We need a floor-standing six-axis robot arm, on its own plinth and with a long suction gripper, for our automation catalogue. The buyers are small plants that assemble car tail lights, and the integrators who equip them. Today people lift the lamps out of deep trays, turn them over and set them down. Lamps are 300 to 600 mm long, at least 180 mm wide and up to 1.5 kg. The wrist has to stay at least 500 mm clear of the lamp, and a missed or dropped lamp must be noticed. We expect 300 robots a year.

Customers will also fit their own tools, so we'll rate the arm at 16 kg and 1,650 mm reach to the wrist centre, with an ISO 9409-1-63-4-M6 flange. Joint speeds from base to flange are 155, 155, 170, 360, 350 and 550°/s. The base must turn a full 180° each way and the wrist tilt 100° each way. Without tool hoses, the forearm and the flange should each manage five turns either way. Positions should repeat within 0.1 mm at the flange. People hang valves and feeders on the elbow, so allow 100 N there. The three big joints need mechanical stops that survive an overrun at full speed.

It runs from our existing 400 V three-phase drive cabinet and 6 bar shop air. Motors, gear cases and electrical boxes should be IP65. Keep the whole thing, with plinth and gripper, under 450 kg, because many customers have only a 500 kg hoist. Nobody should have to unbolt the arm's links to change a cable, or drain gear oil to service the wrist. Aim for €20,000 to build, without the cabinet.

---

**What full stretch asks of the shoulder**

The worst static case is the arm held level. I set the shoulder 300 mm ahead of the base axis, the upper arm at 700 mm, and the forearm line 185 mm off the elbow axis with 624 mm to the wrist centre. Reach is 300 + 700 + √(185² + 624²) = 1,651 mm.

The flange is 120 mm further on, so 16 kg there asks 16 × 9.81 × 1.47 = 231 Nm of the shoulder. I estimate the elbow with its motors at 45 kg, 0.6 m out, and forearm and wrist at 18 kg, 1.2 m out: 265 and 212 Nm. The 100 N on the elbow, 0.8 m out, adds 80 Nm, which makes 788 Nm. The upper arm adds an estimated 250 Nm. An iron counterweight of about 20 kg, 0.43 m behind the shoulder, and the shoulder's own motor take back about 100 Nm. That leaves some 940 Nm, so I rate this joint at 1,000 Nm lasting.

**Where the six motors go**

Motors 5 and 6 could sit in the wrist. At 2.35 kg each they would load the shoulder with 2 × 2.35 × 9.81 × 1.35 = 62 Nm, against about 22 Nm behind the elbow, and their cables would have to cross the forearm's roll axis, which must make five turns. So both stand behind the elbow and drive the wrist through two concentric shafts. Motor 4 faces forwards on the elbow housing, and no motor cable crosses axis 4.

The column carries the arm on one side only. That leaves the arm's other face free for gear covers, motors and cables.

**One drive for three heavy joints**

A motor straight behind a reducer is simplest, but it blocks the bore that the cables need. I use hollow cycloidal reducers with the motor alongside and three spur gears of 36, 61 and 60 teeth, module 2. The gears also help the ratio. An 89:1 reducer alone gives 8 × 89 = 712 Nm, which is too little for the shoulder. With the gears it is 148:1 and 1,187 Nm before losses.

At 155°/s the motor turns at 25.83 × 148.3 = 3,830 rpm, under its 4,000. Axis 3 has a smaller 79:1 reducer, 132:1 in all, and needs 3,730 rpm.

The price aim decides the rest. Axes 1 to 3 share the motor size, gears and milled gear cover, so 300 robots need at least 900 of each. Axes 1 and 2 share the reducer too.

**Driving a wrist through a turning forearm**

Axes 4 to 6 use hollow strain-wave units with 0.6 kW motors. Overall ratios are 75, 80 and 50, so top speeds need 4,500, 4,670 and 4,580 rpm of the 5,000 available. The units are rated at 76, 63 and 33 Nm against allowed loads of 41, 41 and 23 Nm. The motors could overload them, so the drives limit current.

The inner shaft is a 12 mm bar inside 20 mm tubes. Without a middle bearing it would span 594 mm and whirl at about 4,100 rpm, below running speed. A needle bearing cuts the longest span to 361 mm and raises this to about 11,000 rpm. At the wrist, toothed belts lead to side shafts, and mitre gears turn the two reducers.

**Stopping a base that turns full circle**

A fixed stop takes away travel. With a lug 20 mm wide and a dog 40 mm wide at 180 mm radius, it would cost about 9.5° at each end. So the dog slides 33 mm either way on a 30 mm rod. The lug needs 30 mm of that to reach 180°; about a degree later the dog meets a polyurethane buffer. I estimate 660 J and 50 kN from full speed, shared by two steel uprights.

At the shoulder, hardened pins meet a finger of soft steel, which bends and is replaced. At the elbow, a horn squeezes a polyurethane pad against a cast lug; a pad hit at full speed is replaced as well. With its pad crushed, a plain horn, 15 mm from middle to flank at 135 mm radius, would reach the lug only at 210 − arcsin((11 + 15) / 135) = 199° of fold, but the wrist meets the shoulder just past 170°. So the horn is cast 30° wider on that flank and stands on the lug at 169°. The price is 30° of fold: it ends at 140°, with the wrist centre still 641 mm from the shoulder's axis.

**Cables inside, plugs behind a hatch**

Power and signals run in separate screened harnesses through the reducers of axes 1 to 3. A fixed sleeve, 48 mm inside, keeps them off each turning input. One harness pair serves the base and another the arm, and they meet at plugs behind a hatch in the column. Motor plugs pass every bore, so harnesses come out with the links in place. A corrugated conduit carries them from shoulder to elbow, and a thinner one to the rear motors. The air hose enters at the column and follows them to a valve on the elbow.

**Castings for 300 a year**

The links are hollow, with bosses in several directions. Sand casting suits that at 300 a year; die-casting tools for links this size would not pay back, and weldments would need many parts and long welds. Castings get about 1.5° of draft and 3 mm to machine off their main faces.

Base and counterweight are grey iron, turntable and column ductile iron. From the shoulder outwards the cast links are aluminium A356, because iron would weigh 2.7 times as much where it costs torque. Spur gears are 16MnCr5, hobbed, case-hardened and ground in the bore. Plates are laser-cut, shafts turned or sawn from ground stock. Joints on two pins pair one round hole with one slot, so spares fit without matching.

**A gripper that uses up the wrist**

The lamp sits far out, so here moment counts more than payload. A 40 mm aluminium tube with 2 mm wall carries three clamped cross arms with two cups each, the nearest 690 mm from the flange. The gripper weighs about 2.8 kg with its centre 0.75 m from the tilt axis: 21 Nm. A 1.5 kg lamp at 1.05 m adds 15 Nm. The sum is 36 of the allowed 41 Nm.

Flow valves shut off cups that find nothing. The first pair has none, since every lamp covers it; a vacuum switch tapped there, set to 0.5 bar where a held lamp gives 0.8, notices a missed or lost lamp.

**Building it and opening it again**

Turntable, reducer 1, column and base are joined first, get the base's harnesses and are bolted to the plinth. The upper arm follows with its reducers and motors, then the elbow housing and the arm's harnesses. Next come reducer 4, the forearm, the long shafts, the gear lid and the rear motors. The wrist is built on a bench and plugs into splined sockets. It comes off after eight screws, with no oil room opened.

**Check against the brief**

- Reach: met, 1,651 mm.
- Payload: 16 kg is within the wrist's 41 Nm if its centre lies on the flange's axis, within 140 mm of its face. With the load that far out, the shoulder needs about 960 of its 1,000 Nm at full stretch. That isn't shown to hold: link masses are estimates and gear losses unknown. Both must be worked out, and the joint then tested.
- Speeds: met by motor speed; cycle times to be tested.
- Travel: met, ±180° at the base, ±120° tilt, 7.5 turns at forearm and flange. With the gripper's hoses on, only about ±60° and ±210° remain for those two. The air hose from the floor to the column hangs outside; its slack for the base's full turn is to be tested.
- Repeatability: to be tested. Gear flanks are not ground after hardening. The two meshes of axis 1 have 0.2 mm of play at 60 mm radius, or 0.2 / 60 / 89 × 1,770 = 0.07 mm at the flange at full stretch. The reducer's own lost motion comes on top: one arcminute is 0.5 mm, so its maker's figure is needed.
- Lamps: load and distance met, 36 of 41 Nm and at least 600 mm from wrist to lamp. Fast swings are to be tested. Half a turn of the flange turns a lamp over, but leaves the cups beneath it, so it must be set down on a rest with room for them; I must ask the buyer whether that suits.
- Elbow load: not shown yet; four M8 threads take the 100 N, but the shoulder sum that includes it is still open.
- Stops: their strength is to be tested at all three joints. Folding, the elbow's horn stands on its lug at 169°, before the bare wrist can meet the shoulder; with a tool on, or with the arm low in front of the column, the controller's limits must guard the fold. Missed to the letter at the shoulder's finger and the elbow's pads, since one hit at full speed uses them up; before release the buyer must say whether they may be spares or must spring back.
- Mass: met, 335 kg and 50 for the plinth make 385 of the 450 allowed.
- IP65: motors, gear cases and boxes are sealed for it; to be tested. The column and the motors' rear cover are open to the air.
- Flange: met, four M6 on a 63 mm circle.
- 400 V and 6 bar: motors, valve and ejector suit them. Whether the existing cabinet's drives give 14 A peak and read these encoders is still to be asked.
- Service: met for harnesses and wrist belts. Reaching the wrist's mitre gears opens their grease rooms; swapping the whole wrist would avoid that, if the buyer agrees.
- Price: not costed; quotes must be added up before release. Shared drives, sand castings and stock tube serve it.

design.py (build123d, millimetres) builds the pieces and their assembly, and ends with product, the parts list, where each made piece names the folder of its shop programs. Its other words: bodies: what moves as one, the first standing still; joins: how the copies of a body hold; joints: a tree, each at 0 in the pose drawn; stops: copies that meet at the end of a range; couples: gears, screws, belts and cables; followers: pushed along until they touch; cables: drawn only; order: each copy with the way it comes from, and how far; show: about six seconds of the product at work; stands: false if it is held, hung or bolted down; mounted: what a wall, door or bench holds; pushed: stays until it is moved on; yearly: how many are made in a year; spec: the ratings, loads, sizes and flows of such a product; drives: what moves each axis; tools: tool points with their payload; harnesses: wires and cables with their ends, holds and runs, cut to length. Part 1 of 5:

FILE: design.py
"""Six-axis industrial robot, 16 kg at 1,650 mm, on its plinth and with its suction gripper."""
import math
from collections import namedtuple
from contextlib import contextmanager
from functools import cache

from build123d import *


# ---------------------------------------------------------------- axes and pose
PLINTH = 200  # floor to the base's foot
OFFSET, SHOULDER = 300, 800  # axis 2 ahead of axis 1, and above the base's foot
ARM, RISE, FOREARM, FLANGE = 700, 185, 624, 120  # axis 2 to 3, 3 to 4, on to the wrist centre, on to the flange
RANGES = {1: (-180, 180), 2: (-60, 155), 3: (-140, 110), 4: (-2700, 2700), 5: (-120, 120), 6: (-2700, 2700)}
SPEEDS = {1: 155, 2: 155, 3: 170, 4: 360, 5: 350, 6: 550}
POSE = {1: 135, 2: 12, 3: -128, 4: 38, 5: 45, 6: -26}  # axis 3 is 0 with the forearm in line with the upper arm

# Mastering: at these angles a gauge pin enters a reamed hole in both links; at axis 6 a gauge with two small pins does
MASTERED, GAUGE_D, SMALL_GAUGE_D = {1: 90, 2: -45, 3: -90, 4: 0, 5: 0, 6: 0}, 8, 4

DRAFT, STOCK, PRINT, LEAD_IN = 1.5, 3, 30, 0.8  # of castings and their cores; chamfer at the mouth of each seat
CLEAR = {3: 3.4, 4: 4.5, 5: 5.5, 6: 6.6, 8: 9, 10: 11, 12: 13.5, 16: 17.5, 20: 22}
HEADS = {3: (5.5, 2.5), 4: (7, 3), 5: (8.5, 4), 6: (10, 5), 8: (13, 6), 10: (16, 8), 12: (18, 10), 16: (24, 14), 20: (30, 17)}  # ISO 4762: head, key
TIGHT, EASY = 0.01, 0.12  # a pressed bearing's seat is this much under size, and so is a spigot that slides in
SLOT_FLOAT, SLIP, PILOT_PLAY = 1, 0.03, 0.1  # a dowel's slot is this much longer each way; beside a spigot its hole is reamed over, or the spigot's seat is opened
BEARINGS = {6001: (12, 28, 8), 6801: (12, 21, 5), 6804: (20, 32, 7), 6807: (35, 47, 7), 6901: (12, 24, 6), 6201: (12, 32, 10)}

HERE, FLIP = Location(), Rot(180, 0, 0)
SIDE = Plane.YZ.location  # points (y, z), levels along x
REAR = Plane.XZ.location  # points (x, z), levels along -y
FACES_Y = [REAR, Rot(0, 0, 180) * REAR]
CENTRE = ((0, 0),)


def polar(r, angle, x=0, y=0):
    return x + r * math.cos(math.radians(angle)), y + r * math.sin(math.radians(angle))


def ring(d, count, start=0, x=0, y=0):
    return [polar(d / 2, start + 360 * k / count, x, y) for k in range(count)]


def corners(x0, y0, x1, y1, *radius):
    return [(x, y, *radius) for x, y in ((x0, y0), (x1, y0), (x1, y1), (x0, y1))]


def level(z):
    return Pos(0, 0, z)


# ---------------------------------------------------------------- bought drives
# A reducer's flange seats on z = 0 with its output up: flange and its screws, body, output and its threads, hollow input and its threads, the output's dowels.
Reducer = namedtuple("Reducer", "od thick pcd n m body depth out_z proud out_d out_pcd out_n out_m bore shaft in_d in_l in_pcd in_m pin pins")
CYCLO_L = Reducer(255, 24, 232, 12, 12, 205, 40, 50, 8, 170, 100, 12, 12, 60, 72, 98, 8, 84, 6, 10, [polar(74, 0)])  # axes 1 and 2
CYCLO_S = Reducer(205, 20, 185, 12, 8, 165, 35, 42, 8, 136, 100, 12, 10, 60, 72, 98, 8, 84, 6, 8, [polar(60, 15)])  # axis 3
WAVE_32 = Reducer(147, 11, 132, 12, 5, 115, 32.5, 25, 3, 97, 72, 12, 5, 36, 44, 54, 7, 45, 4, 4, [polar(41.5, 15)])  # axis 4
WAVE_25 = Reducer(115, 9, 102, 12, 4, 90, 27.5, 21, 3, 76, 57, 12, 4, 29, 35, 42, 6, 35.5, 3, 4, [polar(32, 15)])  # axis 5
WAVE_20 = Reducer(95, 8, 84, 12, 3, 74, 25.5, 19, 3, 62, 52, 8, 4, 21, 26, 34, 6, 27.5, 3, 4, [polar(26, 67.5)])  # axis 6
# A servo's flange seats on z = 0 with its shaft down; its terminal box is on +y.
Servo = namedtuple("Servo", "square length flange spigot spigot_l pcd m shaft shaft_l key key_top box_w box_h box_from box_to rearward")
SERVO_L = Servo(116, 160, 12, 110, 6, 130, 8, 24, 39, 8, 15, 72, 28, 62, 146, False)  # axes 2 and 3
SERVO_1 = SERVO_L._replace(rearward=True)  # axis 1, with its sockets turned up
SERVO_S = Servo(70, 130, 8, 60, 5, 75, 5, 14, 40, 5, 9, 70, 30, 10, 86, True)  # axes 5 and 6
SERVO_4 = SERVO_S._replace(rearward=False)  # axis 4, with its sockets toward the neck
SOCKET_L = 12  # a servo's sockets stand this far out


def case_ring(u):
    return ring(u.pcd, u.n, 180 / u.n)


def output_ring(u):
    return ring(u.out_pcd, u.out_n)


def dowel_holes(u, on, z):
    """In the link that lies on a reducer's output at level z."""
    return Holes(on, u.pins, z, z + 1.5 * u.pin + 1, u.pin, "ream")


def case_screw(u):
    """A cycloidal reducer's screws are long enough for two diameters of thread and more."""
    return 10 * math.ceil((u.thick + 2 * u.m) / 10)


def input_ring(u):
    return ring(u.in_pcd, 6)


def servo_ring(s, x=0):
    return ring(s.pcd, 4, 45, x)


def servo_sockets(s):
    """Mouths of the power and the encoder socket, z pointing out."""
    y = (s.square + s.box_h) / 2
    if s.rearward:
        return [Pos(x, y - 2, s.box_to + SOCKET_L) for x in (-15, 15)]
    return [Pos(-s.box_w / 2 - SOCKET_L, y, z) * Rot(0, -90, 0) for z in (s.box_from + 16, s.box_from + 48)]


# ---------------------------------------------------------------- first gear stage of axes 1 to 4
# Its frame: the cover's underside on the joint's axis, x toward the motor.
MODULE, FACE, GEAR_Z, FLOOR_Z, COVER = 2, 20, -24, -28, 15
WHEEL_T, IDLER_T, PINION_T, WHEEL4_T, PINION4_T = 60, 61, 36, 36, 24
IDLER_X, IDLER4_X = MODULE * (WHEEL_T + IDLER_T) / 2, MODULE * (WHEEL4_T + IDLER_T) / 2
MOTOR_X, MOTOR4_X = IDLER_X + MODULE * (IDLER_T + PINION_T) / 2, IDLER4_X + MODULE * (IDLER_T + PINION4_T) / 2
BACKLASH, PINION_L, PIN_DEPTH = 0.05, 31, 12
COVER_R, COVER_X, COVER_RIM = 86, 205, 77
COVER_SCREWS = [(-COVER_RIM, 0), (COVER_X + COVER_RIM, 0), *[(x, y) for x in (0, 100, COVER_X) for y in (-COVER_RIM, COVER_RIM)]]
COVER_DOWEL, COVER_PLUGS = (50, COVER_RIM), [(88, 45), (88, -45)]
CHAMBER = [(0, 0, 67), (IDLER_X, 0, 67), (MOTOR_X, 0, 44), (IDLER_X, 0, 67)]
SLEEVE_SEAT, SOCKET_SCREWS, SOCKET_H = 56, ring(108, 4, 45), 62


def reducer_seat(u):
    return GEAR_Z + 3 - u.in_l - u.depth


def reducer_output(u):
    return reducer_seat(u) - u.out_z


# ---------------------------------------------------------------- links
BASE_R, BASE_H, BASE_REAR, FOOT_H, FOOT_BOLTS = 212, 165, 215, 25, ring(470, 3, 90)
FOOT_DOWELS = [polar(213, 205), polar(213, 335)]
LEG_L, LEG_W, PLINTH_TOP, PLINTH_WALL, PLINTH_FOOT = 330, 210, 20, 5, 10
HOUSING_REAR, HOUSING_W, HOUSING_Z = 440, 118, (4, 208)
TABLE_TOP, DISC_R, NECK_R, MOTOR1_ANGLE = BASE_H - 5 - reducer_output(CYCLO_L), 168, 138, 84
STOP_ANGLE, STOP_PLATE, GAUGE1_R = 60, 10, 153
DECK_Z, ROD_X, ROD_D, ROD_H = 157, 180, 30, 35  # the rod of axis 1's stop lies across the base's rear, with room for its buffers to bulge
DOG_W, DOG_SLIDE, DOG_TOP, BUFFER1_D, BUFFER1_L = 40, 33, 237, 56, 70
UPRIGHT_Y, UPRIGHT_W, UPRIGHT_T, UPRIGHT_H = DOG_W / 2 + DOG_SLIDE + BUFFER1_L, 65, 25, 58
UPRIGHT_BOLTS = [(-20, 0), (20, 0)]
STOP_POSTS, STOP_DOWELS = [(163, -55), (163, 55)], [(160, -28), (160, 28)]
HUB2_X, HUB3_X, HUB_R = -197, -262, 138  # the upper arm's cover faces
COLUMN_X, CAP_D = HUB2_X - reducer_output(CYCLO_L), 122
NECK_X, NECK_END = HUB3_X - reducer_output(CYCLO_S), -85
LID_Z, BARREL_Z, PACK_Z, REAR_Z, NOSE_Z = -80, -110, -215, -400, 75  # along the forearm, from axis 3
MOTOR4_ANGLE, PACK_ANGLE, PACK_FLAT = 57, 32, 104
WRIST_MODULE, WRIST_T, WRIST_FACE = 1.5, 37, 10
PACK_X = WRIST_MODULE * WRIST_T
ROOT_Z, TUBE_R, WRIST_BACK = 80, 60, -89
BEVEL_T, BEVEL_TOE, BEVEL_KEY, BEVEL_BACK, SHIM = 20, 11.7, 18.5, 25, 1  # from the apex: a mitre gear's toe, its key, and the shoulder behind its shim
SHAFT5_X, SHAFT6_X, CHEEK5_X, CHEEK6_X, TILT_X, TRUNNION_X = 120, -85, 147, -112, 37.5, -54
PULLEY_T, PULLEY_W, PULLEY_KEY, BELT_PITCH, BELT_W = 24, 12, 6.5, 5, 9
ROLLERS, ROLLER_THROW = {5: (42.5, -8.6), 6: (-42.5, -8.6)}, 1.5  # the belts' tension rollers, at the middle of their throw
BAR_D, BAR_FROM, BAR_TO, CROSS_ARMS, CUP_X = 40, 110, 1270, (680, 900, 1150), 58

STAGE1 = level(TABLE_TOP) * Rot(0, 0, MOTOR1_ANGLE)
STAGE2 = Plane((HUB2_X, 0, 0), (0, 0, -1), (-1, 0, 0)).location
STAGE3 = Plane((HUB3_X, 0, ARM), (0, 0, -1), (-1, 0, 0)).location
STAGE4 = level(LID_Z) * Rot(0, 0, MOTOR4_ANGLE) * FLIP
PACK, STOP, DECK = Rot(0, 0, PACK_ANGLE), Rot(0, 0, STOP_ANGLE), Rot(0, 0, -90) * Pos(ROD_X, 0, DECK_Z)
UPRIGHTS = [DECK * Rot(0, 0, a) * Pos(0, UPRIGHT_Y + UPRIGHT_T / 2) for a in (0, 180)]
AXIS2, AXIS3 = Pos(0, OFFSET, SHOULDER) * SIDE, Pos(0, RISE, 0) * SIDE

F1 = level(PLINTH)
F0 = F1 * Rot(0, 0, -POSE[1])
F2 = F1 * Pos(0, OFFSET, SHOULDER) * Rot(-POSE[2], 0, 0)
F3 = F2 * level(ARM) * Rot(POSE[3], 0, 0) * Pos(0, -RISE, 0)
F4 = F3 * Rot(0, 0, POSE[4])
FW = F4 * level(FOREARM)
F5 = FW * Rot(POSE[5], 0, 0)
F6 = F5 * level(FLANGE) * Rot(0, 0, POSE[6])

# ---------------------------------------------------------------- features
# Machined features, in the frame "on", from their mouth z0 to their bottom z1. The programs are written from the same lists.
Holes = namedtuple("Holes", "on at z0 z1 d kind fine", defaults=["drill", False])  # drill, tap, ream or spot (flat bottom)
Seat = namedtuple("Seat", "on at z0 z1 d cored lead", defaults=[0, LEAD_IN])  # a bored seat, opened from its cored size
Slot = namedtuple("Slot", "on z0 z1 d at", defaults=[CENTRE])  # for a dowel, which it leaves free along x
Facing = namedtuple("Facing", "on area z0 z1")  # a rectangle that is face-milled
RingFace = namedtuple("RingFace", "on z0 z1 d inner")  # a ring face round a boss
BackFace = namedtuple("BackFace", "on z0 z1 d inner")  # the back of a round flange, cut from its front
Undercut = namedtuple("Undercut", "on at z0 z1 d")  # a screw seat behind a flange, left by a disc cutter
Spindle = namedtuple("Spindle", "profile keys ends")  # a turned shaft, the levels of its keys on +x, and of the ends that take a screw


def dowel_slot(on, spot, centre, z0, z1, d):
    """It points at the pin that centres the piece: its dowel only keeps the piece from turning, and their distance doesn't count."""
    return Slot(on * Pos(*spot) * Rot(0, 0, math.degrees(math.atan2(spot[1] - centre[1], spot[0] - centre[0]))), z0, z1, d)


def hole_and_slot(on, dowels, z0, z1, d):
    return Holes(on, dowels[:1], z0, z1, d, "ream"), dowel_slot(on, dowels[1], dowels[0], z0, z1, d)


def outline(points):
    """A face through corners (x, y) or (x, y, radius)."""
    face = Face(Wire.make_polygon([p[:2] for p in points]))
    for radius in {p[2] for p in points if len(p) > 2}:
        spots = [Vector(p[:2]) for p in points if p[2:] == (radius,)]
        face = face.fillet_2d(radius, [v for v in face.vertices() if any((Vector(v) - s).length < 1e-5 for s in spots)])
    return face if face.normal_at().Z > 0 else -face


def wrap(circles, grow=0):
    """The face inside a band round circles (x, y, r), which are listed anticlockwise; one with a negative radius presses on it from outside."""
    circles = [(x, y, r + grow) for x, y, r in circles]
    if len(circles) == 1:
        return Face(Wire.make_circle(circles[0][2], Plane(circles[0][:2])))
    pairs = list(zip(circles, circles[1:] + circles[:1]))
    ways = [math.degrees(math.atan2(b[1] - a[1], b[0] - a[0]) - math.acos((a[2] - b[2]) / math.dist(a[:2], b[:2]))) for a, b in pairs]
    band = []
    for k, (a, b) in enumerate(pairs):
        turned = (ways[k] - ways[k - 1]) % 360 - 360 * (a[2] < 0)
        band.append(Edge.make_three_point_arc(*[polar(a[2], ways[k - 1] + turned * t, *a[:2]) for t in (0, 0.5, 1)]))
        band.append(Edge.make_line(polar(a[2], ways[k], *a[:2]), polar(b[2], ways[k], *b[:2])))
    return Face(Wire(band))


def disc(r, x=0, y=0):
    return wrap([(x, y, r)])


def chamfered(profile):
    """The corners of a profile of (r, z) or (r, z, chamfer)."""
    points = []
    for before, p, after in zip(profile[-1:] + profile[:-1], profile, profile[1:] + profile[:1]):
        points += [tuple(p[i] + (q[i] - p[i]) * p[2] / math.dist(p[:2], q[:2]) for i in (0, 1)) for q in (before, after)] if len(p) > 2 else [p]
    return points


def revolved(profile):
    return Solid.revolve(REAR * outline(profile), 360, Axis.Z)


def spin(profile, on=HERE, mode=Mode.ADD):
    """Revolves a profile of (r, z) or (r, z, radius) about z."""
    add(on * revolved(profile), mode=mode)


def turn(profile, on=HERE, mode=Mode.ADD):
    spin(chamfered(profile), on, mode)


def pad(face, z0, z1, on=HERE, mode=Mode.ADD):
    add(on * Solid.extrude(level(z0) * face, (0, 0, z1 - z0)), mode=mode)


def drafted(face, parting, ends, on=HERE, edge=0, mode=Mode.ADD, draft=DRAFT):
    """A cast boss or pocket that narrows from the parting to each end, where its edge is rounded."""
    with BuildPart() as boss:
        for end in ends:
            extrude(level(parting) * (face if end > parting else -face), abs(end - parting), taper=draft)
        if edge:
            fillet([e for e in boss.edges() if any(abs(e.center().Z - end) < 1e-3 for end in ends)], edge)
    add(on * boss.part, mode=mode)


def ridge(z0, z1, pull=0):
    """Gives draft to the end faces of a body that lies in the parting; pull is the angle from x at which it leaves the sand."""
    lean = 400 * math.tan(math.radians(1.1))
    pad(outline([(0, z0), (400, z0 + lean), (400, z1 - lean), (0, z1), (-400, z1 - lean), (-400, z0 + lean)]), -500, 500, Rot(0, 0, pull) * REAR, Mode.INTERSECT)


def lying(profile, on=HERE, pull=0, mode=Mode.ADD):
    """A round cast body whose axis lies in the parting."""
    with BuildPart() as body:
        spin(profile)
        ridge(min(p[1] for p in profile) + 0.1, max(p[1] for p in profile) - 0.1, pull)
    add(on * body.part, mode=mode)


def lying_pad(face, z0, z1, on=HERE, pull=0, mode=Mode.ADD):
    with BuildPart() as body:
        pad(face, z0 - 1, z1 + 1)
        ridge(z0, z1, pull)
    add(on * body.part, mode=mode)


def machine(features):
    """Cuts the listed faces and seats, and then the holes."""
    holes = {}
    for f in features:
        if isinstance(f, Facing):
            pad(outline(corners(*f.area)), f.z0, f.z1, f.on, Mode.SUBTRACT)
        elif isinstance(f, (RingFace, BackFace)):
            spin(corners(f.inner / 2, f.z0, f.d / 2, f.z1), f.on, Mode.SUBTRACT)
        elif isinstance(f, Slot):
            pad(wrap([(x, 0, f.d / 2) for x in (-SLOT_FLOAT, SLOT_FLOAT)]), f.z0, f.z1, f.on, Mode.SUBTRACT)
        elif isinstance(f, Seat):
            mouth = [(f.d / 2, f.z0 + math.copysign(f.lead, f.z1 - f.z0))] if f.lead else []
            for spot in f.at:
                spin([(0, f.z1), (f.d / 2, f.z1), *mouth, (f.d / 2 + f.lead, f.z0), (0, f.z0)], f.on * Pos(*spot), Mode.SUBTRACT)
        else:
            holes.setdefault(getattr(f, "kind", "undercut"), []).extend(f.on * Solid.make_cylinder(f.d / 2, abs(f.z1 - f.z0), Plane((*spot, min(f.z0, f.z1)))) for spot in f.at)
    for alike in holes.values():
        add(alike, mode=Mode.SUBTRACT)


def drill_points(*features):
    """The cones that the jig's drill leaves under blind holes."""
    for f in features:
        r, way, lead = f.d / 2, math.copysign(1, f.z1 - f.z0), 0.7 * (f.kind == "ream")
        for spot in f.at:
            spin([(0, f.z1 - way), (r, f.z1 - way), (r, f.z1 + way * lead), (0, f.z1 + way * (lead + 0.6 * r))], f.on * Pos(*spot), Mode.SUBTRACT)


def flank(module, teeth):
    """Radii from root to tip of an involute tooth, each with the tooth's half angle there."""
    pitch, root, tip = module * teeth / 2, module * (teeth / 2 - 1.25), module * (teeth / 2 + 1)
    base = pitch * math.cos(math.radians(20))
    involute = lambda r: math.tan(math.acos(base / r)) - math.acos(base / r)
    low = max(base, root)
    radii = [low + (tip - low) * t for t in (0, 0.1, 0.3, 0.6, 1)]
    return root, [(r, math.degrees((math.pi * module / 2 - BACKLASH) / (2 * pitch) + involute(pitch) - involute(r))) for r in radii]


def hob(module, teeth, z0, z1):
    """Cuts involute teeth into the blank, one of them on +x."""
    root, side = flank(module, teeth)
    rim = []
    for k in range(teeth):
        a, b = 360 * k / teeth, 360 * (k + 1) / teeth
        up, down = [polar(r, a - h) for r, h in side], [polar(r, a + h) for r, h in side[::-1]]
        gap = [down[-1], polar(root, a + side[0][1]), polar(root, b - side[0][1]), polar(side[0][0], b - side[0][1])]
        rim += [Edge.make_three_point_arc(up[0], up[2], up[4]), Edge.make_line(up[-1], down[0]), Edge.make_three_point_arc(down[0], down[2], down[4])]
        rim += [Edge.make_line(p, q) for p, q in zip(gap, gap[1:]) if math.dist(p, q) > 1e-6]
    pad(Face(Wire.make_circle(side[-1][0] + 2), [Wire(rim)]), z0, z1, mode=Mode.SUBTRACT)


def stage_core(on, u, mouth):
    """The gear chamber and the reducer's room, as cast."""
    seat, body, skirt = reducer_seat(u), u.body / 2 - STOCK, u.od / 2 - 1
    with BuildPart() as core:
        drafted(wrap(CHAMBER), STOCK - 1, [FLOOR_Z + 1.6, PRINT], on, 3)
        spin([(0, FLOOR_Z + 3), (56, FLOOR_Z + 3), (57, FLOOR_Z - STOCK), (body - 1, FLOOR_Z - STOCK), (body, seat - STOCK), (skirt - 1, seat - STOCK), (skirt, mouth), (skirt - 3, mouth - PRINT), (0, mouth - PRINT)], on)
    return core.part


def stage_cuts(on, u, mouth):
    """Seats for the reducer, the idler's pin and the gear cover. The reducer's bore runs on through the gear chamber's floor."""
    seat = reducer_seat(u)
    return [Seat(on, CENTRE, mouth, seat, u.od + 3, u.body - 10), Seat(on, CENTRE, seat, GEAR_Z, u.body, 110), Holes(on, case_ring(u), seat, seat + case_screw(u) - u.thick + u.m / 4, u.m, "tap"),
            Holes(on, [(IDLER_X, 0)], FLOOR_Z + 2, FLOOR_Z, 28, "spot"), Holes(on, [(IDLER_X, 0)], FLOOR_Z, FLOOR_Z - PIN_DEPTH - 1, 20, "ream"),
            Holes(on, COVER_SCREWS, 0, -13, 6, "tap"), Holes(on, [COVER_DOWEL], 0, -10, 6, "ream")]


def ring_groove(seat, z):
    """Floor radius and both walls of the groove for a 2 mm O-ring in a bore: 20% squeeze, 73% fill."""
    return seat / 2 - 1.6, z - 1.35, z + 1.35


def cover_outline(grow=0):
    return wrap([(0, 0, COVER_R), (COVER_X, 0, COVER_R)], grow)


# ---------------------------------------------------------------- plinth
LEG_ROOT = LEG_W / 2 / math.tan(math.radians(60))
ANCHORS = [(0, -LEG_W / 2 - 28), (0, LEG_W / 2 + 28)]
PLINTH_TOP_CUTS = [Holes(HERE, FOOT_BOLTS, PLINTH_TOP, 0, 20, "tap"), Holes(HERE, FOOT_DOWELS, PLINTH_TOP, 0, 10, "ream")]


@cache
def make_plinth_top():
    with BuildPart() as plate:
        pad(outline([polar(x, a, *polar(y, a + 90)) for a in (90, 210, 330) for x, y in ((LEG_ROOT, -LEG_W / 2), (LEG_L, -LEG_W / 2), (LEG_L, LEG_W / 2))]), 0, PLINTH_TOP)
        Hole(85)
        machine(PLINTH_TOP_CUTS)
    return plate.part


def plinth_wall(length):
    with BuildPart() as plate:
        pad(outline(corners(0, PLINTH_FOOT, length, PLINTH - PLINTH_TOP)), 0, PLINTH_WALL)
    return plate.part


@cache
def make_plinth_side():
    return plinth_wall(round(LEG_L - LEG_ROOT) - PLINTH_WALL)


@cache
def make_plinth_end():
    return plinth_wall(LEG_W)


@cache
def make_plinth_foot():
    with BuildPart() as plate:
        with BuildSketch():
            RectangleRounded(90, LEG_W + 110, 15)
            with Locations(*ANCHORS):
                Circle(CLEAR[16] / 2, mode=Mode.SUBTRACT)
        extrude(amount=PLINTH_FOOT)
    return plate.part


# ---------------------------------------------------------------- base
CABLE_Z, ENTRY_D, GLAND_X, GLAND_L = 70, 70, 22, 27  # power and signals enter the connector housing by a gland each
GLANDS, HOUSING_FLOOR = [(-GLAND_X, CABLE_Z), (GLAND_X, CABLE_Z)], BASE_REAR + 9
HOUSING_STUD, STUD_BOSS, BASE_STUD = (-75, 78), HOUSING_FLOOR + 5, polar(76, -135)  # earth studs
HOUSING_BOLTS = corners(-70, 35, 70, 120)
PLATE_SCREWS = corners(12 - HOUSING_W, HOUSING_Z[0] + 12, HOUSING_W - 12, HOUSING_Z[1] - 12)
BASE_CUTS = [
    Facing(HERE, (-280, -230, 280, 300), -STOCK, 0), Facing(HERE, (-200, -225, 200, 215), BASE_H + STOCK, BASE_H),
    Seat(HERE, CENTRE, BASE_H, BASE_H - 5, CYCLO_L.out_d + PILOT_PLAY, 50),
    Holes(HERE, [*output_ring(CYCLO_L), BASE_STUD], BASE_H - 32, BASE_H - 25, 20, "spot"), Holes(HERE, output_ring(CYCLO_L), BASE_H - 5, BASE_H - 25, CLEAR[12]),
    Holes(HERE, FOOT_BOLTS, FOOT_H + 4, FOOT_H, 36, "spot"), Holes(HERE, FOOT_BOLTS, 0, FOOT_H, CLEAR[20]),
    *hole_and_slot(HERE, FOOT_DOWELS, 0, 16, 10),  # any robot goes on any plinth
    dowel_holes(CYCLO_L, level(BASE_H - 5) * FLIP, 0), Holes(STOP, STOP_POSTS, BASE_H, BASE_H - 18, 10, "tap"), Holes(STOP, STOP_DOWELS, BASE_H, BASE_H - 9, 6, "ream"),
    Facing(DECK, (-UPRIGHT_W / 2 - 1.5, -175, 50, 175), BASE_H + STOCK - DECK_Z, 0), *[Holes(on, UPRIGHT_BOLTS, 0, -23, 12, "tap") for on in UPRIGHTS],
    Facing(REAR, (-160, -5, 160, 170), BASE_REAR + 8, BASE_REAR), Seat(REAR, [(0, CABLE_Z)], BASE_REAR, BASE_REAR - 24, ENTRY_D),
    Holes(REAR, HOUSING_BOLTS, BASE_REAR, BASE_REAR - 24, 8, "tap"), Holes(HERE, [BASE_STUD], BASE_H - 25, BASE_H - 17, 5, "tap")]


@cache
def base_body():
    top = BASE_H + STOCK
    with BuildPart() as base:
        spin([(0, -STOCK), (BASE_R, -STOCK), (BASE_R - 3, 60, 200), (BASE_R - 22, top - 10, 22), (150, top), (0, top)])
        drafted(outline([(-156, -BASE_REAR - 4, 12), (156, -BASE_REAR - 4, 12), (172, -40, 18), (-172, -40, 18)]), -STOCK, [DECK_Z + STOCK], edge=5, draft=1.1)
        for x, y in FOOT_BOLTS:
            drafted(wrap([(0.7 * x, 0.7 * y, 55), (x, y, 28)]), -STOCK, [FOOT_H + 2], edge=4, draft=3)
        drafted(wrap([(*STOP_POSTS[0], 20), (178, 0, 20), (*STOP_POSTS[1], 20)]), 110, [top], STOP, 2)
    return base.part


@cache
def base_core():
    with BuildPart() as core:
        spin([(0, -PRINT), (BASE_R - 13, -PRINT), (BASE_R - 11, -STOCK), (BASE_R - 15, 60, 200), (BASE_R - 32, BASE_H - 29, 20), (110, BASE_H - 19), (70, BASE_H - 28), (32, BASE_H - 28, 6), (29, BASE_H + PRINT), (0, BASE_H + PRINT)])
        drafted(outline([(-145, 13 - BASE_REAR, 14), (145, 13 - BASE_REAR, 14), (157, -70, 14), (-157, -70, 14)]), -STOCK, [DECK_Z - 22, 4 - PRINT], edge=8)
    return core.part


@cache
def make_base():
    with BuildPart() as casting:
        add(base_body())
        add(base_core(), mode=Mode.SUBTRACT)
        machine(BASE_CUTS)
    return casting.part


PANEL_RIM, HOUSING_ROOM = corners(-HOUSING_W, HOUSING_Z[0], HOUSING_W, HOUSING_Z[1], 14), corners(6 - HOUSING_W, HOUSING_Z[0] + 6, HOUSING_W - 6, HOUSING_Z[1] - 6, 38)
CONNECTOR_HOUSING_CUTS = [
    Facing(REAR, (-125, 0, 125, 215), HOUSING_REAR + STOCK, HOUSING_REAR), Facing(REAR, (-125, 0, 125, 215), BASE_REAR - STOCK, BASE_REAR),
    Holes(REAR, HOUSING_BOLTS, HOUSING_FLOOR + 3, HOUSING_FLOOR, 20, "spot"), Holes(REAR, GLANDS, HOUSING_FLOOR + 3, HOUSING_FLOOR, 36, "spot"),
    Holes(REAR, GLANDS, BASE_REAR, HOUSING_FLOOR, 25, "tap", fine=True), Holes(REAR, [HOUSING_STUD], STUD_BOSS + 3, STUD_BOSS, 20, "spot"), Holes(REAR, [HOUSING_STUD], STUD_BOSS, STUD_BOSS - 7, 5, "tap"),
    Holes(REAR, HOUSING_BOLTS, BASE_REAR, HOUSING_FLOOR, CLEAR[8]), Holes(REAR, PLATE_SCREWS, HOUSING_REAR, HOUSING_REAR - 15, 6, "tap")]


@cache
def connector_housing_body():
    with BuildPart() as box:
        drafted(outline(PANEL_RIM), HOUSING_REAR + STOCK, [BASE_REAR - STOCK], REAR, 6)
    return box.part


@cache
def connector_housing_core():
    with BuildPart() as core:
        drafted(outline(HOUSING_ROOM), HOUSING_REAR + STOCK, [HOUSING_FLOOR + 2, HOUSING_REAR + PRINT], REAR, 4)
        drafted(disc(10, *HOUSING_STUD), HOUSING_FLOOR, [STUD_BOSS + 2], REAR, mode=Mode.SUBTRACT)
    return core.part


@cache
def make_connector_housing():
    with BuildPart() as casting:
        add(connector_housing_body())
        add(connector_housing_core(), mode=Mode.SUBTRACT)
        machine(CONNECTOR_HOUSING_CUTS)
    return casting.part


RATING_PLATE = Pos(0, -HOUSING_REAR - STOCK, HOUSING_Z[1]) * Rot(-DRAFT, 0, 0) * Pos(84, 130)


@cache
def make_rating_plate():
    with BuildPart() as plate:
        with BuildSketch():
            RectangleRounded(36, 66, 3)
        extrude(amount=1.5)
    return plate.part


# The connector plate and what it carries
PLATE_T, TAPPED_T, STANDOFF = 4, 5, 10
FOAM, FOAM_GAP = 2, 1.4  # spacers hold a foam gasket at 30% squeeze
SOCKETS_Z = 60  # the power socket lies level, and the signal socket stands upright beside it
BASE_SOCKETS = {"Power socket": (Pos(-35, SOCKETS_Z), 130), "Signal socket": (Pos(72, SOCKETS_Z) * Rot(0, 0, 90), 83)}  # heavy-duty bulkhead housings 24 B and 10 B: place, and distance of their screws
EARTH_STUDS, BOARD_AT, BOARD_SIZE, BOARD_HOLES = [(-90, z) for z in (105, 130, 155)], (10, 145), (130, 76), corners(-60, -33, 60, 33)
BATTERY_AT = (92, 150)  # the cell is changed from outside


def socket_screws(span):
    return corners(-span / 2, -16, span / 2, 16)


CONNECTOR_PLATE_CUTS = [*[Holes(on, socket_screws(span), TAPPED_T, 0, 4, "tap") for on, span in BASE_SOCKETS.values()], Holes(HERE, EARTH_STUDS, TAPPED_T, 0, 5, "tap"),
                        Holes(Pos(*BOARD_AT), BOARD_HOLES, TAPPED_T, 0, 3, "tap"), Holes(HERE, [BATTERY_AT], TAPPED_T, 0, 16, "tap", fine=True)]


@cache
def make_connector_plate():
    with BuildPart() as plate:
        with BuildSketch():
            add(outline(PANEL_RIM))
            for on, span in BASE_SOCKETS.values():
                with Locations(on):
                    RectangleRounded(span - 17, 36, 2, mode=Mode.SUBTRACT)
            with Locations(*PLATE_SCREWS):
                Circle(CLEAR[6] / 2, mode=Mode.SUBTRACT)
        extrude(amount=TAPPED_T)
        machine(CONNECTOR_PLATE_CUTS)
    return plate.part


def gasket(rim, opening, spacers):
    with BuildPart() as frame:
        with BuildSketch():
            add(outline(rim))
            add(outline(opening), mode=Mode.SUBTRACT)
            with Locations(*spacers):
                Circle(4.6, mode=Mode.SUBTRACT)
        extrude(amount=FOAM)
    return frame.part


@cache
def make_panel_gasket():
    return gasket(PANEL_RIM, HOUSING_ROOM, PLATE_SCREWS)


@cache
def make_connection_board():
    with BuildPart() as board:
        with BuildSketch():
            Rectangle(*BOARD_SIZE)
            with Locations(*BOARD_HOLES):
                Circle(1.6, mode=Mode.SUBTRACT)
        extrude(amount=1.6)
    return board.part


def base_socket(name):
    span = BASE_SOCKETS[name][1]
    x = span / 2
    with BuildPart() as socket:
        pad(outline(corners(-x - 5, -21.5, x + 5, 21.5, 4)), 0, 5)
        pad(outline(corners(5 - x, -21.5, x - 5, 21.5, 5)), 5, 28)
        pad(outline(corners(9.5 - x, -17, x - 9.5, 17, 3)), 14, 28, mode=Mode.SUBTRACT)
        pad(outline(corners(9 - x, -17.5, x - 9, 17.5, 3)), 0, -18)
        machine([Holes(HERE, socket_screws(span), 5, 0, CLEAR[4])])
    return socket.part


# The black bracket on the base's shoulder has the seat for axis 1's gauge pin.
POST_R, POST_H = 11, 46
STOP_POST = [(5.5, 0), (POST_R, 0, 0.5), (POST_R, POST_H, 1), (5.5, POST_H)]
STOP_PLATE_CUTS = [Holes(HERE, [(GAUGE1_R, 0)], STOP_PLATE, 0, GAUGE_D, "ream"), *hole_and_slot(HERE, STOP_DOWELS, STOP_PLATE, 0, 6)]


@cache
def make_stop_plate():
    with BuildPart() as plate:
        pad(outline([(143, -70, 4), (178, -70, 8), (212, 0, 20), (178, 70, 8), (143, 70, 4)]), 0, STOP_PLATE)
        with Locations(*STOP_POSTS):
            Hole(CLEAR[10] / 2)
        machine(STOP_PLATE_CUTS)
    return plate.part


# The turntable's lug pushes the dog squarely along its rod, wherever it stands, and one degree past the full turn onto a buffer.
# From full speed a buffer takes 660 J in 30 mm, with 50 kN that the rod shares between both uprights
ROD_IN, DOG_X, DOG_FOOT = 4, (-28, 22), 0.5
ROD_END = UPRIGHT_Y + ROD_IN
STOP_DOG_CUTS = [Holes(REAR, [(0, ROD_H)], DOG_W / 2, -DOG_W / 2, ROD_D + 0.25)]
STOP_ROD_CUTS = [Holes(HERE, CENTRE, side * ROD_END, side * (ROD_END - 32), 12, "tap") for side in (1, -1)]
STOP_UPRIGHT_CUTS = [Holes(REAR, [(0, ROD_H)], UPRIGHT_T / 2, UPRIGHT_T / 2 - ROD_IN, ROD_D + 0.25, "spot"), Holes(REAR, [(0, ROD_H)], UPRIGHT_T / 2 - ROD_IN, -UPRIGHT_T / 2, CLEAR[12]),
                     Holes(HERE, UPRIGHT_BOLTS, UPRIGHT_H, UPRIGHT_H - 13, 19, "spot"), Holes(HERE, UPRIGHT_BOLTS, UPRIGHT_H - 13, 0, CLEAR[12])]


@cache
def make_stop_dog():
    with BuildPart() as dog:
        pad(outline(corners(DOG_X[0], -DOG_W / 2, DOG_X[1], DOG_W / 2)), DOG_FOOT, DOG_TOP - DECK_Z)
        machine(STOP_DOG_CUTS)
    return dog.part


@cache
def make_stop_rod():
    with BuildPart() as rod:
        pad(disc(ROD_D / 2), -ROD_END, ROD_END)
        machine(STOP_ROD_CUTS)
    return rod.part


@cache
def make_stop_upright():
    with BuildPart() as upright:
        with BuildSketch():
            Rectangle(UPRIGHT_W, UPRIGHT_T)
        extrude(amount=UPRIGHT_H)
        machine(STOP_UPRIGHT_CUTS)
    return upright.part


# ---------------------------------------------------------------- turret
SKIRT_Z, TABLE_NOSE = BASE_H + 5, [(60, 0, 108), (COVER_X + 4, 0, 108)]
COLUMN_BOLTS = [*[polar(153, a) for a in (-140, -100, -60, 60, 100, 140, 180)], *[polar(98, a, COVER_X + 4) for a in (-90, -30, 30, 90)]]
COLUMN_DOWELS, GAUGE1 = [polar(150, 80), polar(150, -80)], [polar(GAUGE1_R, STOP_ANGLE - MASTERED[1] - MOTOR1_ANGLE)]
TAB_ANGLE = -116
NOSE_T, NOSE_PLUGS = 38, [(230, -22), (160, -35)]  # axis 1's oil is pumped in and drained from below
TURNTABLE_CUTS = [Facing(level(TABLE_TOP), (-175, -200, 175, 325), STOCK, 0), Facing(HERE, (-165, -165, 165, 165), SKIRT_Z - STOCK, SKIRT_Z),
                  *stage_cuts(STAGE1, CYCLO_L, SKIRT_Z - TABLE_TOP), Holes(STAGE1, COLUMN_BOLTS[:7], -48, -14, 17, "spot"), Holes(STAGE1, COLUMN_BOLTS[7:], -48, -14, 28, "spot"), Holes(STAGE1, COLUMN_BOLTS, 0, -14, CLEAR[10]),
                  *hole_and_slot(STAGE1, COLUMN_DOWELS, 0, -10, 6), Holes(STAGE1, GAUGE1, -48, -20, 17, "spot"), Holes(STAGE1, GAUGE1, 0, -20, GAUGE_D, "ream"),
                  Holes(STAGE1, NOSE_PLUGS, -NOSE_T, FLOOR_Z + 2, 10, "tap")]


@cache
def turntable_body():
    top, low = TABLE_TOP + STOCK, SKIRT_Z - STOCK
    with BuildPart() as table:
        spin([(0, low), (NECK_R - 1, low), (NECK_R + 1, top - 42, 20), (DISC_R - 0.5, top - 16, 5), (DISC_R, top), (0, top)])
        drafted(wrap(TABLE_NOSE), STOCK, [-NOSE_T], STAGE1, 20)
        drafted(outline([(DISC_R - 14, -36, 4), (DISC_R + 20, -26, 6), (DISC_R + 20, 26, 6), (DISC_R - 14, 36, 4)]), top, [TABLE_TOP - 9], Rot(0, 0, TAB_ANGLE), 2)  # tab on the rim
        drafted(outline(corners(-10, 186, 10, 285, 3)), TABLE_TOP - NOSE_T + 1, [DECK_Z + ROD_H + BUFFER1_D / 2 + 2.5], edge=2, draft=1.1)  # stop lug
    return table.part


def turntable_core():
    return stage_core(STAGE1, CYCLO_L, SKIRT_Z - TABLE_TOP)


@cache
def make_turntable():
    with BuildPart() as casting:
        add(turntable_body())
        add(turntable_core(), mode=Mode.SUBTRACT)
        machine(TURNTABLE_CUTS)
    return casting.part


# z, inner face, outer face, back, crease between the back and the outer face, front
COLUMN_ROWS = [(288, -56, 126, -152, 110, 318), (325, -55, 125, -98, 138, 322), (370, -53, 122, -24, 156, 330), (430, -50, 118, 60, 171, 343), (520, -45, 112, 138, 190, 362),
               (610, -40, 107, 187, 210, 374), (700, -35, 103, 214, 228, 378), (760, -32, 101, 222, 233, 378), (800, -30, 100, 223, 233, 377), (830, -30, 100, 229, 238, 371),
               (854, -30, 100, 245, 252, 355), (870, -30, 100, 268, 273, 332), (876, -30, 100, 288, 291, 312)]
COLUMN_WALL, BADGE_X, HATCH_X, HEAD_R = 9, 103, -56, 96
FOOT_FLARE = {288: 84, 325: 20, 370: 4}  # the back swells out to the rim of the disc
WINDOW = [(172, 318, 10), (286, 318, 10), (286, 398, 10), (178, 388, 10)]
HATCH = [(158, 312, 8), (294, 312, 8), (294, 378, 8), (318, 398, 8), (318, 560, 8), (200, 560, 8), (158, 508, 8)]  # with the plug carrier off, motor 1 is lifted 60 and comes out here
HATCH_SCREWS = [(148, 360), (148, 480), (212, 570), (327, 569), (328, 460), (305, 360)]
CARRIER, CARRIER_SCREWS, CARRIER_GRIP = SIDE * Pos(258, 595, -18) * Rot(0, 0, -23), [(-8, 72), (32, 72)], 15  # on a pad inside, for the plugs between base and arm
AIR_PORT, AIR_X = (150, 312), 123
BUFFER_R, BUFFER_ANGLES, FINGER_ANGLE, GAUGE2_ANGLE = 150, (45, 165), 237.5, 252.5
FINGER_FOOT = (186, 586, 346, 628)
FINGER_BOLTS, FINGER_DOWELS = [[(y, (FINGER_FOOT[1] + FINGER_FOOT[3]) / 2) for y in row] for row in ((212, 272, 298), (242, 327))]
HOIST, HOIST_Z = (-22, 292), 890  # for a lifting eye DIN 580 M16, 700 kg: collar 35, shank 27
DRESS_HOLE, DRESS_X = (319, 671), 101  # for a hose bracket
COLUMN_CUTS = [
    Facing(level(TABLE_TOP), (-175, -175, 175, 325), -7, 0), Holes(STAGE1, COLUMN_BOLTS, 0, 14, 10, "tap"), Holes(STAGE1, COLUMN_DOWELS, 0, 11, 6, "ream"),
    Facing(AXIS2, (-100, -100, 100, 100), COLUMN_X - 5 - STOCK, COLUMN_X - 5), Seat(AXIS2, CENTRE, COLUMN_X - 5, COLUMN_X, CYCLO_L.out_d + PILOT_PLAY, 50),
    Facing(AXIS2, (-75, -75, 75, 75), BADGE_X + STOCK, BADGE_X), Seat(AXIS2, CENTRE, BADGE_X, BADGE_X - 18, CAP_D, CAP_D - 8),
    Holes(AXIS2, output_ring(CYCLO_L), COLUMN_X + 26, COLUMN_X + 20, 20, "spot"), Holes(AXIS2, output_ring(CYCLO_L), COLUMN_X, COLUMN_X + 20, CLEAR[12]),
    Facing(SIDE, (133, 340, 353, 674), HATCH_X - STOCK, HATCH_X), Holes(SIDE, HATCH_SCREWS, HATCH_X, HATCH_X + 24, 6, "tap"),
    Holes(SIDE, [AIR_PORT], AIR_X + 4, AIR_X, 18, "spot"), Holes(SIDE, [AIR_PORT], AIR_X, AIR_X - 12, 10, "tap"),
    Holes(SIDE, FINGER_BOLTS, HATCH_X, HATCH_X + 27, 12, "tap"), Holes(SIDE, FINGER_DOWELS, HATCH_X, HATCH_X + 27, 16, "ream"),
    Holes(STAGE1, GAUGE1, 0, 34, CLEAR[GAUGE_D]), Holes(AXIS2, [polar(BUFFER_R, GAUGE2_ANGLE)], HATCH_X, HATCH_X + 16, GAUGE_D, "ream"), dowel_holes(CYCLO_L, AXIS2 * Rot(0, 0, -90), COLUMN_X),
    Holes(SIDE, [DRESS_HOLE], DRESS_X + 4, DRESS_X, 18, "spot"), Holes(SIDE, [DRESS_HOLE], DRESS_X, DRESS_X - 12, 12, "tap"),
    Holes(CARRIER, CARRIER_SCREWS, -CARRIER_GRIP - 8, -CARRIER_GRIP, 18, "spot"), Holes(CARRIER, CARRIER_SCREWS, -CARRIER_GRIP, 0, CLEAR[8]),
    Holes(HERE, [HOIST], HOIST_Z + 7, HOIST_Z, 38, "spot"), Holes(HERE, [HOIST], HOIST_Z, HOIST_Z - 30, 16, "tap")]


def hatch_rim(bottom):
    return outline([(138, bottom, 8), (312, bottom, 8), (330, 395, 8), (338, 450, 8), (338, 580, 8), (192, 580, 8), (144, 518, 8), (138, 490, 8)])


def column_section(z, x0, x1, y0, crease, y1, swell=0):
    """Widest at x = 0, the parting. Each corner is eased from so far before it to so far after it."""
    edge, sweep = min(10, (y1 - crease) / 5), crease - y0
    shoulder = x1 - 22 - 0.06 * sweep + swell
    points = [(x0, y0 + 2, 10, edge), (0, y0, 1, 1), (shoulder, y0 + 2.5, shoulder - 8, 6 + 0.7 * sweep), (x1, crease, 6, edge), (x1, y1 - 3, edge, 10), (0, y1, 1, 1), (x0, y1 - 2, 10, edge)]
    at = [Vector(p[0], p[1], z) for p in points]
    bends = [(p + (at[k - 1] - p).normalized() * points[k][2], p, p + (at[(k + 1) % len(at)] - p).normalized() * points[k][3]) for k, p in enumerate(at)]
    bends = [b if b[1].X else (b[1],) for b in bends]
    return Wire([e for k, b in enumerate(bends) for e in [Edge.make_line(bends[k - 1][-1], b[0])] + ([Edge.make_bezier(*b)] if len(b) > 1 else [])])

@cache
def column_body():
    with BuildPart() as column:
        spin([(0, TABLE_TOP - 8), (DISC_R, TABLE_TOP - 8), (DISC_R, TABLE_TOP + 22, 8), (0, TABLE_TOP + 36)])
        ridge(TABLE_TOP - 6, TABLE_TOP + 27)
        lying_pad(Rot(0, 0, MOTOR1_ANGLE) * wrap(TABLE_NOSE), TABLE_TOP - 6, TABLE_TOP + 24)
        add(Solid.make_loft([column_section(*row, FOOT_FLARE.get(row[0], 0)) for row in COLUMN_ROWS]))
        spin([(0, COLUMN_X - 5 - STOCK), (HEAD_R - 2.3, COLUMN_X - 5 - STOCK, 3), (HEAD_R, 0), (80, BADGE_X - 4, 8), (0, BADGE_X - 4)], AXIS2)  # the head tapers toward its cap
        drafted(disc(70), 80, [BADGE_X + STOCK], AXIS2)
        drafted(outline(corners(FINGER_FOOT[0] + 10, 572, *FINGER_FOOT[2:], 8)), -34, [HATCH_X - STOCK], SIDE)  # pad for the stop finger, and boss for the gauge pin
        drafted(wrap([(*polar(r, GAUGE2_ANGLE), 11) for r in (BUFFER_R, BUFFER_R + 36)]), -32, [HATCH_X - STOCK], AXIS2)
        drafted(hatch_rim(345), -41, [HATCH_X - STOCK], SIDE)
    return column.part


@cache
def column_core():
    rows = []
    for a, (z, x0, x1, y0, crease, y1), b in zip(COLUMN_ROWS[:1] + COLUMN_ROWS, COLUMN_ROWS[:9], COLUMN_ROWS[1:]):
        back = COLUMN_WALL * math.hypot(1, (b[3] - a[3]) / (b[0] - a[0]))
        rows.append((z, x0 + COLUMN_WALL, x1 - COLUMN_WALL, max(y0 + back, -112), crease + COLUMN_WALL / 2, min(y1 - COLUMN_WALL, z - 4)))
    with BuildPart() as core:
        add(Solid.make_loft([column_section(*row) for row in rows]))
        lying_pad(Rot(0, 0, MOTOR1_ANGLE) * cover_outline(3), TABLE_TOP - 45, TABLE_TOP + 18.5)
        drafted(disc(64), 0, [COLUMN_X + 22, 88], AXIS2, 2)
        drafted(disc(CAP_D / 2 - STOCK), 80, [BADGE_X + 35], AXIS2)
        drafted(disc(30), 0, [COLUMN_X - 35], AXIS2)
        drafted(outline(WINDOW), 90, [160], SIDE)
        drafted(outline(HATCH), -20, [HATCH_X - 30], SIDE)
        drafted(wrap([(*spot, 14) for spot in CARRIER_SCREWS]), -CARRIER_GRIP, [0], CARRIER, mode=Mode.SUBTRACT, draft=5)
    return core.part


@cache
def make_column():
    with BuildPart() as column:
        add(column_body())
        add(column_core(), mode=Mode.SUBTRACT)
        machine(COLUMN_CUTS)
    return column.part


# Three degrees past either end of axis 2, one of the arm's buffer pins meets this soft steel finger. At teaching speed the pin's cap stops the arm.
# From full speed the finger bends, takes 700 J in 21 mm with 21 to 43 kN, and is then replaced
FINGER_T, FINGER_LEAN, FINGER_L, FINGER_ROOT, FINGER_TIP = 20, 73, 70, 25.5, 13.5
STOP_FINGER_CUTS = [Holes(HERE, FINGER_BOLTS, FINGER_T, 0, CLEAR[12]), *hole_and_slot(HERE, FINGER_DOWELS, FINGER_T, 0, 16)]


@cache
def make_stop_finger():
    (y0, z0, y1, z1), (y, z) = FINGER_FOOT, polar(BUFFER_R, FINGER_ANGLE, OFFSET, SHOULDER)
    root = y - (z - z1) / math.tan(math.radians(FINGER_LEAN))
    tip = [(*polar(FINGER_TIP / 2, FINGER_LEAN + side, *polar(FINGER_L, FINGER_LEAN, root, z1)), 6) for side in (-90, 90)]
    with BuildPart() as finger:
        pad(outline([(y0, z0, 8), (y1, z0, 8), (y1, z1, 8), (root + FINGER_ROOT / 2, z1, 10), *tip, (root - FINGER_ROOT / 2, z1), (y0, z1 - 14)]), 0, FINGER_T)
        machine(STOP_FINGER_CUTS)
    return finger.part


@cache
def make_hatch():
    with BuildPart() as plate:
        pad(hatch_rim(306), 0, PLATE_T)
        with Locations(*HATCH_SCREWS):
            Hole(CLEAR[6] / 2)
    return plate.part


# The two plug pairs lie side by side on this plate, with the air hose between them and a clamp before and behind
HOOD_W, HOOD_H, HOOD_L, HOOD_X, SPINE = 43, 73, 60, 26, 40
CLAMP_Y, CLAMP_W, CLAMP_T, CLAMP_H, CLAMP_SCREWS = 110, 78, 20, 38.5, [(-12, 0), (12, 0)]
GUIDE, GUIDE_W, GUIDE_SCREWS = Pos(-52, -156) * Rot(0, 0, -25), 28, [(-8, 0), (8, 0)]  # a third clamp keeps what twists with axis 1 off its motor
PLUG_CARRIER_CUTS = [Holes(HERE, CARRIER_SCREWS, TAPPED_T, 0, 8, "tap")]


@cache
def make_plug_carrier():
    x, y = CLAMP_W / 2 + 3, CLAMP_Y + CLAMP_T / 2
    half = [(x, -y, 5), (x, CLAMP_T - y, 5), (SPINE / 2, CLAMP_T - y, 10), (SPINE / 2, HOOD_L - 5, 10), (x, HOOD_L - 5, 5), (x, y, 5)]
    toe = [(*tuple((GUIDE * Pos(side * (GUIDE_W / 2 + 3), -CLAMP_T / 2)).position)[:2], 5) for side in (-1, 1)]
    with BuildPart() as plate:
        pad(outline(half + [(-a, b, r) for a, b, r in half[:0:-1]] + toe + [(-10, -y, 10)]), 0, TAPPED_T)
        with Locations(GUIDE), Locations(*GUIDE_SCREWS):
            Hole(CLEAR[6] / 2)
        with Locations((0, -CLAMP_Y), (0, CLAMP_Y)), Locations(*CLAMP_SCREWS):
            Hole(CLEAR[6] / 2)
        machine(PLUG_CARRIER_CUTS)
    return plate.part


CAP = [(0, -1), (CAP_D / 2 - 5, -1), (CAP_D / 2 - 5, -10), (CAP_D / 2 + 0.12, -10, 0.8), (CAP_D / 2 + 0.12, 0), (CAP_D / 2 + 3, 0), (CAP_D / 2 + 3, 3, 1.5), (0, 3)]
CAP_RING = -5


@cache
def make_cap():
    r, z0, z1 = ring_groove(CAP_D, CAP_RING)
    with BuildPart() as cap:
        turn(CAP)
        spin(corners(r, z0, CAP_D, z1), mode=Mode.SUBTRACT)
    return cap.part


@cache
def make_stop_post():
    with BuildPart() as post:
        turn(STOP_POST)
    return post.part


# ---------------------------------------------------------------- gear stages
COVER_STUD = (86, 0)
GEAR_COVER_CUTS = [
    Seat(HERE, CENTRE, COVER, 0, SLEEVE_SEAT, SLEEVE_SEAT - 3), Seat(HERE, [(MOTOR_X, 0)], COVER, 0, SERVO_L.spigot, SERVO_L.spigot - 3),
    Seat(HERE, [(IDLER_X, 0)], COVER, 0, 20, 17), dowel_slot(HERE, COVER_DOWEL, (IDLER_X, 0), COVER, 0, 6),
    Holes(HERE, COVER_SCREWS, COVER, COVER - 6, 11, "spot"), Holes(HERE, COVER_SCREWS, COVER - 6, 0, CLEAR[6]),
    Holes(HERE, servo_ring(SERVO_L, MOTOR_X), COVER, COVER - 10, 8, "tap"), Holes(HERE, [COVER_STUD], COVER, COVER - 8, 5, "tap"),
    Holes(HERE, SOCKET_SCREWS, COVER, COVER - 10, 6, "tap"), Holes(HERE, COVER_PLUGS, COVER, 0, 10, "tap")]


@cache
def make_gear_cover():
    with BuildPart() as cover:
        pad(cover_outline(), 0, COVER)
        machine(GEAR_COVER_CUTS)
    return cover.part


# A gear's blank with its teeth from z = 0, its holes, and the servo whose key it takes.
Gear = namedtuple("Gear", "module teeth face blank cuts servo", defaults=[(), None])


def input_wheel(teeth, u, bore, seal, seal_w):
    """Centred on a reducer's input end, with a lip seal in its bore."""
    tip, sink = MODULE * (teeth / 2 + 1), FACE - u.in_m - 0.5
    blank = [(bore / 2, 3), (u.in_d / 2, 3), (u.in_d / 2, 0, 0.5), (tip, 0), (tip, FACE), (seal / 2, FACE, 0.5), (seal / 2, FACE - seal_w), (bore / 2, FACE - seal_w)]
    return Gear(MODULE, teeth, FACE, blank, [Holes(HERE, input_ring(u), FACE, sink, HEADS[u.in_m][0] + 1, "spot"), Holes(HERE, input_ring(u), sink, 3, CLEAR[u.in_m])])


def pinion(module, teeth, face, length, s, screw):
    """Keyed to a servo's shaft, with a set screw on the key."""
    tip, hub = module * (teeth / 2 + 1), s.key_top + screw + 1
    blank = [(s.shaft / 2, 0, 0.5), (tip, 0), (tip, face), (hub, face), (hub, length, 0.5), (s.shaft / 2, length, 0.5)]
    return Gear(module, teeth, face, blank, [Holes(SIDE, [(0, (face + length) / 2)], hub, s.shaft / 2 - 1, screw, "tap")], s)


WRIST_TIP, IDLER_TIP, WHEEL6_PIN = WRIST_MODULE * (WRIST_T / 2 + 1), MODULE * (IDLER_T / 2 + 1), 15
WHEEL = input_wheel(WHEEL_T, CYCLO_L, 60, 68, 8)
WHEEL4 = input_wheel(WHEEL4_T, WAVE_32, 24, 30, 7)
IDLER_SEAT, WHEEL5_SEAT = (BEARINGS[6804][1] - TIGHT) / 2, (BEARINGS[6801][1] - TIGHT) / 2
IDLER = Gear(MODULE, IDLER_T, FACE, [(14, 7), (IDLER_SEAT, 7), (IDLER_SEAT, 0, 0.5), (IDLER_TIP, 0), (IDLER_TIP, FACE), (IDLER_SEAT, FACE, 0.5), (IDLER_SEAT, FACE - 7), (14, FACE - 7)])
PINION = pinion(MODULE, PINION_T, FACE, PINION_L, SERVO_L, 6)
PINION4 = pinion(MODULE, PINION4_T, FACE, PINION_L, SERVO_S, 4)
WRIST_PINION = pinion(WRIST_MODULE, WRIST_T, WRIST_FACE, 23, SERVO_S, 4)
WHEEL5 = Gear(WRIST_MODULE, WRIST_T, WRIST_FACE, [(10, 5), (WHEEL5_SEAT, 5), (WHEEL5_SEAT, 0, 0.3), (WRIST_TIP, 0), (WRIST_TIP, WRIST_FACE), (15, WRIST_FACE), (15, 21, 0.5), (11.8, 21), (11.8, 22), (10, 22, 0.3)],
              [Holes(Rot(0, 0, a) * SIDE, [(0, 16)], 15, 9, 4, "tap") for a in (0, 90)])
WHEEL6 = Gear(WRIST_MODULE, WRIST_T, WRIST_FACE, [(6, -3, 0.3), (7.2, -3), (7.2, 0), (WRIST_TIP, 0), (WRIST_TIP, WRIST_FACE), (11, WRIST_FACE), (11, 20, 0.5), (6, 20, 0.3)],
              [Holes(REAR, [(0, WHEEL6_PIN)], 11, -11, 3)])


def gear(g):
    """Hobbed and case-hardened; the bore is then ground true to the teeth, whose flanks are not ground"""
    with BuildPart() as wheel:
        turn([(p[0] + 0.5, p[1]) if p[0] == g.module * (g.teeth / 2 + 1) else p for p in g.blank])
        hob(g.module, g.teeth, 0, g.face)
        if g.servo:
            pad(outline(corners(0, -g.servo.key / 2, g.servo.key_top + 0.3, g.servo.key / 2)), 0, PINION_L, mode=Mode.SUBTRACT)  # DIN 6885 keyway
        machine(g.cuts)
    return wheel.part


@cache
def make_input_wheel():
    return gear(WHEEL)


@cache
def make_idler():
    return gear(IDLER)


@cache
def make_pinion():
    return gear(PINION)


@cache
def make_wheel_4():
    return gear(WHEEL4)


@cache
def make_pinion_4():
    return gear(PINION4)


@cache
def make_wheel_5():
    return gear(WHEEL5)


@cache
def make_wheel_6():
    return gear(WHEEL6)


@cache
def make_wrist_pinion():
    return gear(WRIST_PINION)


IDLER_PIN = [(0, FLOOR_Z - PIN_DEPTH), (10.02, FLOOR_Z - PIN_DEPTH, 0.8), (10.02, FLOOR_Z), (11.8, FLOOR_Z), (11.8, GEAR_Z), (10, GEAR_Z), (10, 8.5, 0.8), (0, 8.5)]
SLEEVE_END = reducer_output(CYCLO_L)
CABLE_SLEEVE = [(24, SLEEVE_END, 0.8), (25.6, SLEEVE_END), (27.5, SLEEVE_END + 7),  # a 15 degree cone leads into the lip seal, DIN 3760
                (27.5, 0), (SLEEVE_SEAT / 2 + 0.04, 1), (SLEEVE_SEAT / 2 + 0.04, COVER), (31, COVER), (31, COVER + 1.5), (24, COVER + 1.5, 1)]
CONDUIT_D, THIN_CONDUIT_D = 78, 42
CONDUIT_SOCKET = [(32, 0, 0.5), (61, 0, 0.5), (61, 8, 1), (46, 8), (46, SOCKET_H, 2), (CONDUIT_D / 2, SOCKET_H, 1), (CONDUIT_D / 2, SOCKET_H - 14), (32, SOCKET_H - 14, 1)]
BRANCH_Z = 28
CONDUIT_SOCKET_CUTS = [Holes(HERE, SOCKET_SCREWS, 0, 8, CLEAR[6]), Holes(SIDE, [(0, BRANCH_Z)], 46, 24, 34, "spot"),
                       *[Holes(SIDE, [(0, SOCKET_H - 7)], 46 * side, 38 * side, 4, "tap") for side in (1, -1)]]


@cache
def make_idler_pin():
    with BuildPart() as pin:
        turn(IDLER_PIN)
    return pin.part


@cache
def make_cable_sleeve():
    with BuildPart() as sleeve:
        turn(CABLE_SLEEVE)
    return sleeve.part


@cache
def make_conduit_socket():
    with BuildPart() as socket:
        turn(CONDUIT_SOCKET)
        machine(CONDUIT_SOCKET_CUTS)
    return socket.part


# ---------------------------------------------------------------- upper arm
ARM_PARTING, HUB2_MOUTH, HUB3_MOUTH, BEAM_X, WEIGHT_X = -182, -90, -166, -132, -172
BEAM = [(-100, 70), (118, 70), (122, 210, 300), (108, 400, 300), (104, 584, 20), (-84, 584, 20), (-74, 400, 300), (-66, 190, 200)]
BEAM_POCKETS = [[(-52, 284), (10, 358), (-58, 436)], [(96, 282), (91, 434), (30, 358)], [(-40, 276), (82, 276), (20, 346)], [(20, 370), (88, 452), (-54, 452)]]
ROOT_TOES = [[(-56, 126), (14, 132), (14, 200), (-26, 200)], [(38, 130), (92, 132), (78, 200), (38, 200)]]
ROOT_POCKETS = [corners(-32, 178, 19, 256), corners(33, 178, 84, 256)]  # behind the name plate, thick walls and a rib bear the stop of axis 1
HUB_BLEND = [(100, ARM_PARTING), (178, ARM_PARTING), (178, BEAM_X - 3), (154, BEAM_X + 4, 24), (HUB_R - 4, HUB2_MOUTH - 4), (100, HUB2_MOUTH - 4)]
LABEL_PADS = [((-70.5, 292), (-71.5, 326)), ((-68.5, 226), (-69, 262)), ((-73, 172), (-69.5, 198))]
MOTOR_BOSS = [(-108, -152, 14), (-100, -262, 60), (-62, -304, 30), (62, -304, 30), (100, -262, 60), (108, -152, 14)]
# Past either end of axis 3, the elbow's horn squeezes a buffer against the cast lug between the two. A buffer that is hit at full speed is replaced.
BUFFER_W, BUFFER_H, BUFFER_T, LUG_W, LUG_Z = 58, 62, 20, 22, (530, 581)
ARM_BUFFERS, NAME_PLATE_SCREWS = [(side * (LUG_W + BUFFER_W) / 2, 551) for side in (-1, 1)], [(-48, 254), (98, 254)]
BUFFER_SCREWS, STOP_PIN_IN = [(-14, -16), (14, -16)], 72  # the screws sit low, out of the horn's way
HORN_ANGLE, GAUGE3_R, SEAM_X = 120, 122, -240  # the elbow's stop horn lies opposite the upper arm at the middle of axis 3's range
GAUGE2, GAUGE3 = polar(BUFFER_R, GAUGE2_ANGLE + MASTERED[2]), polar(GAUGE3_R, HORN_ANGLE + MASTERED[3], 0, ARM)
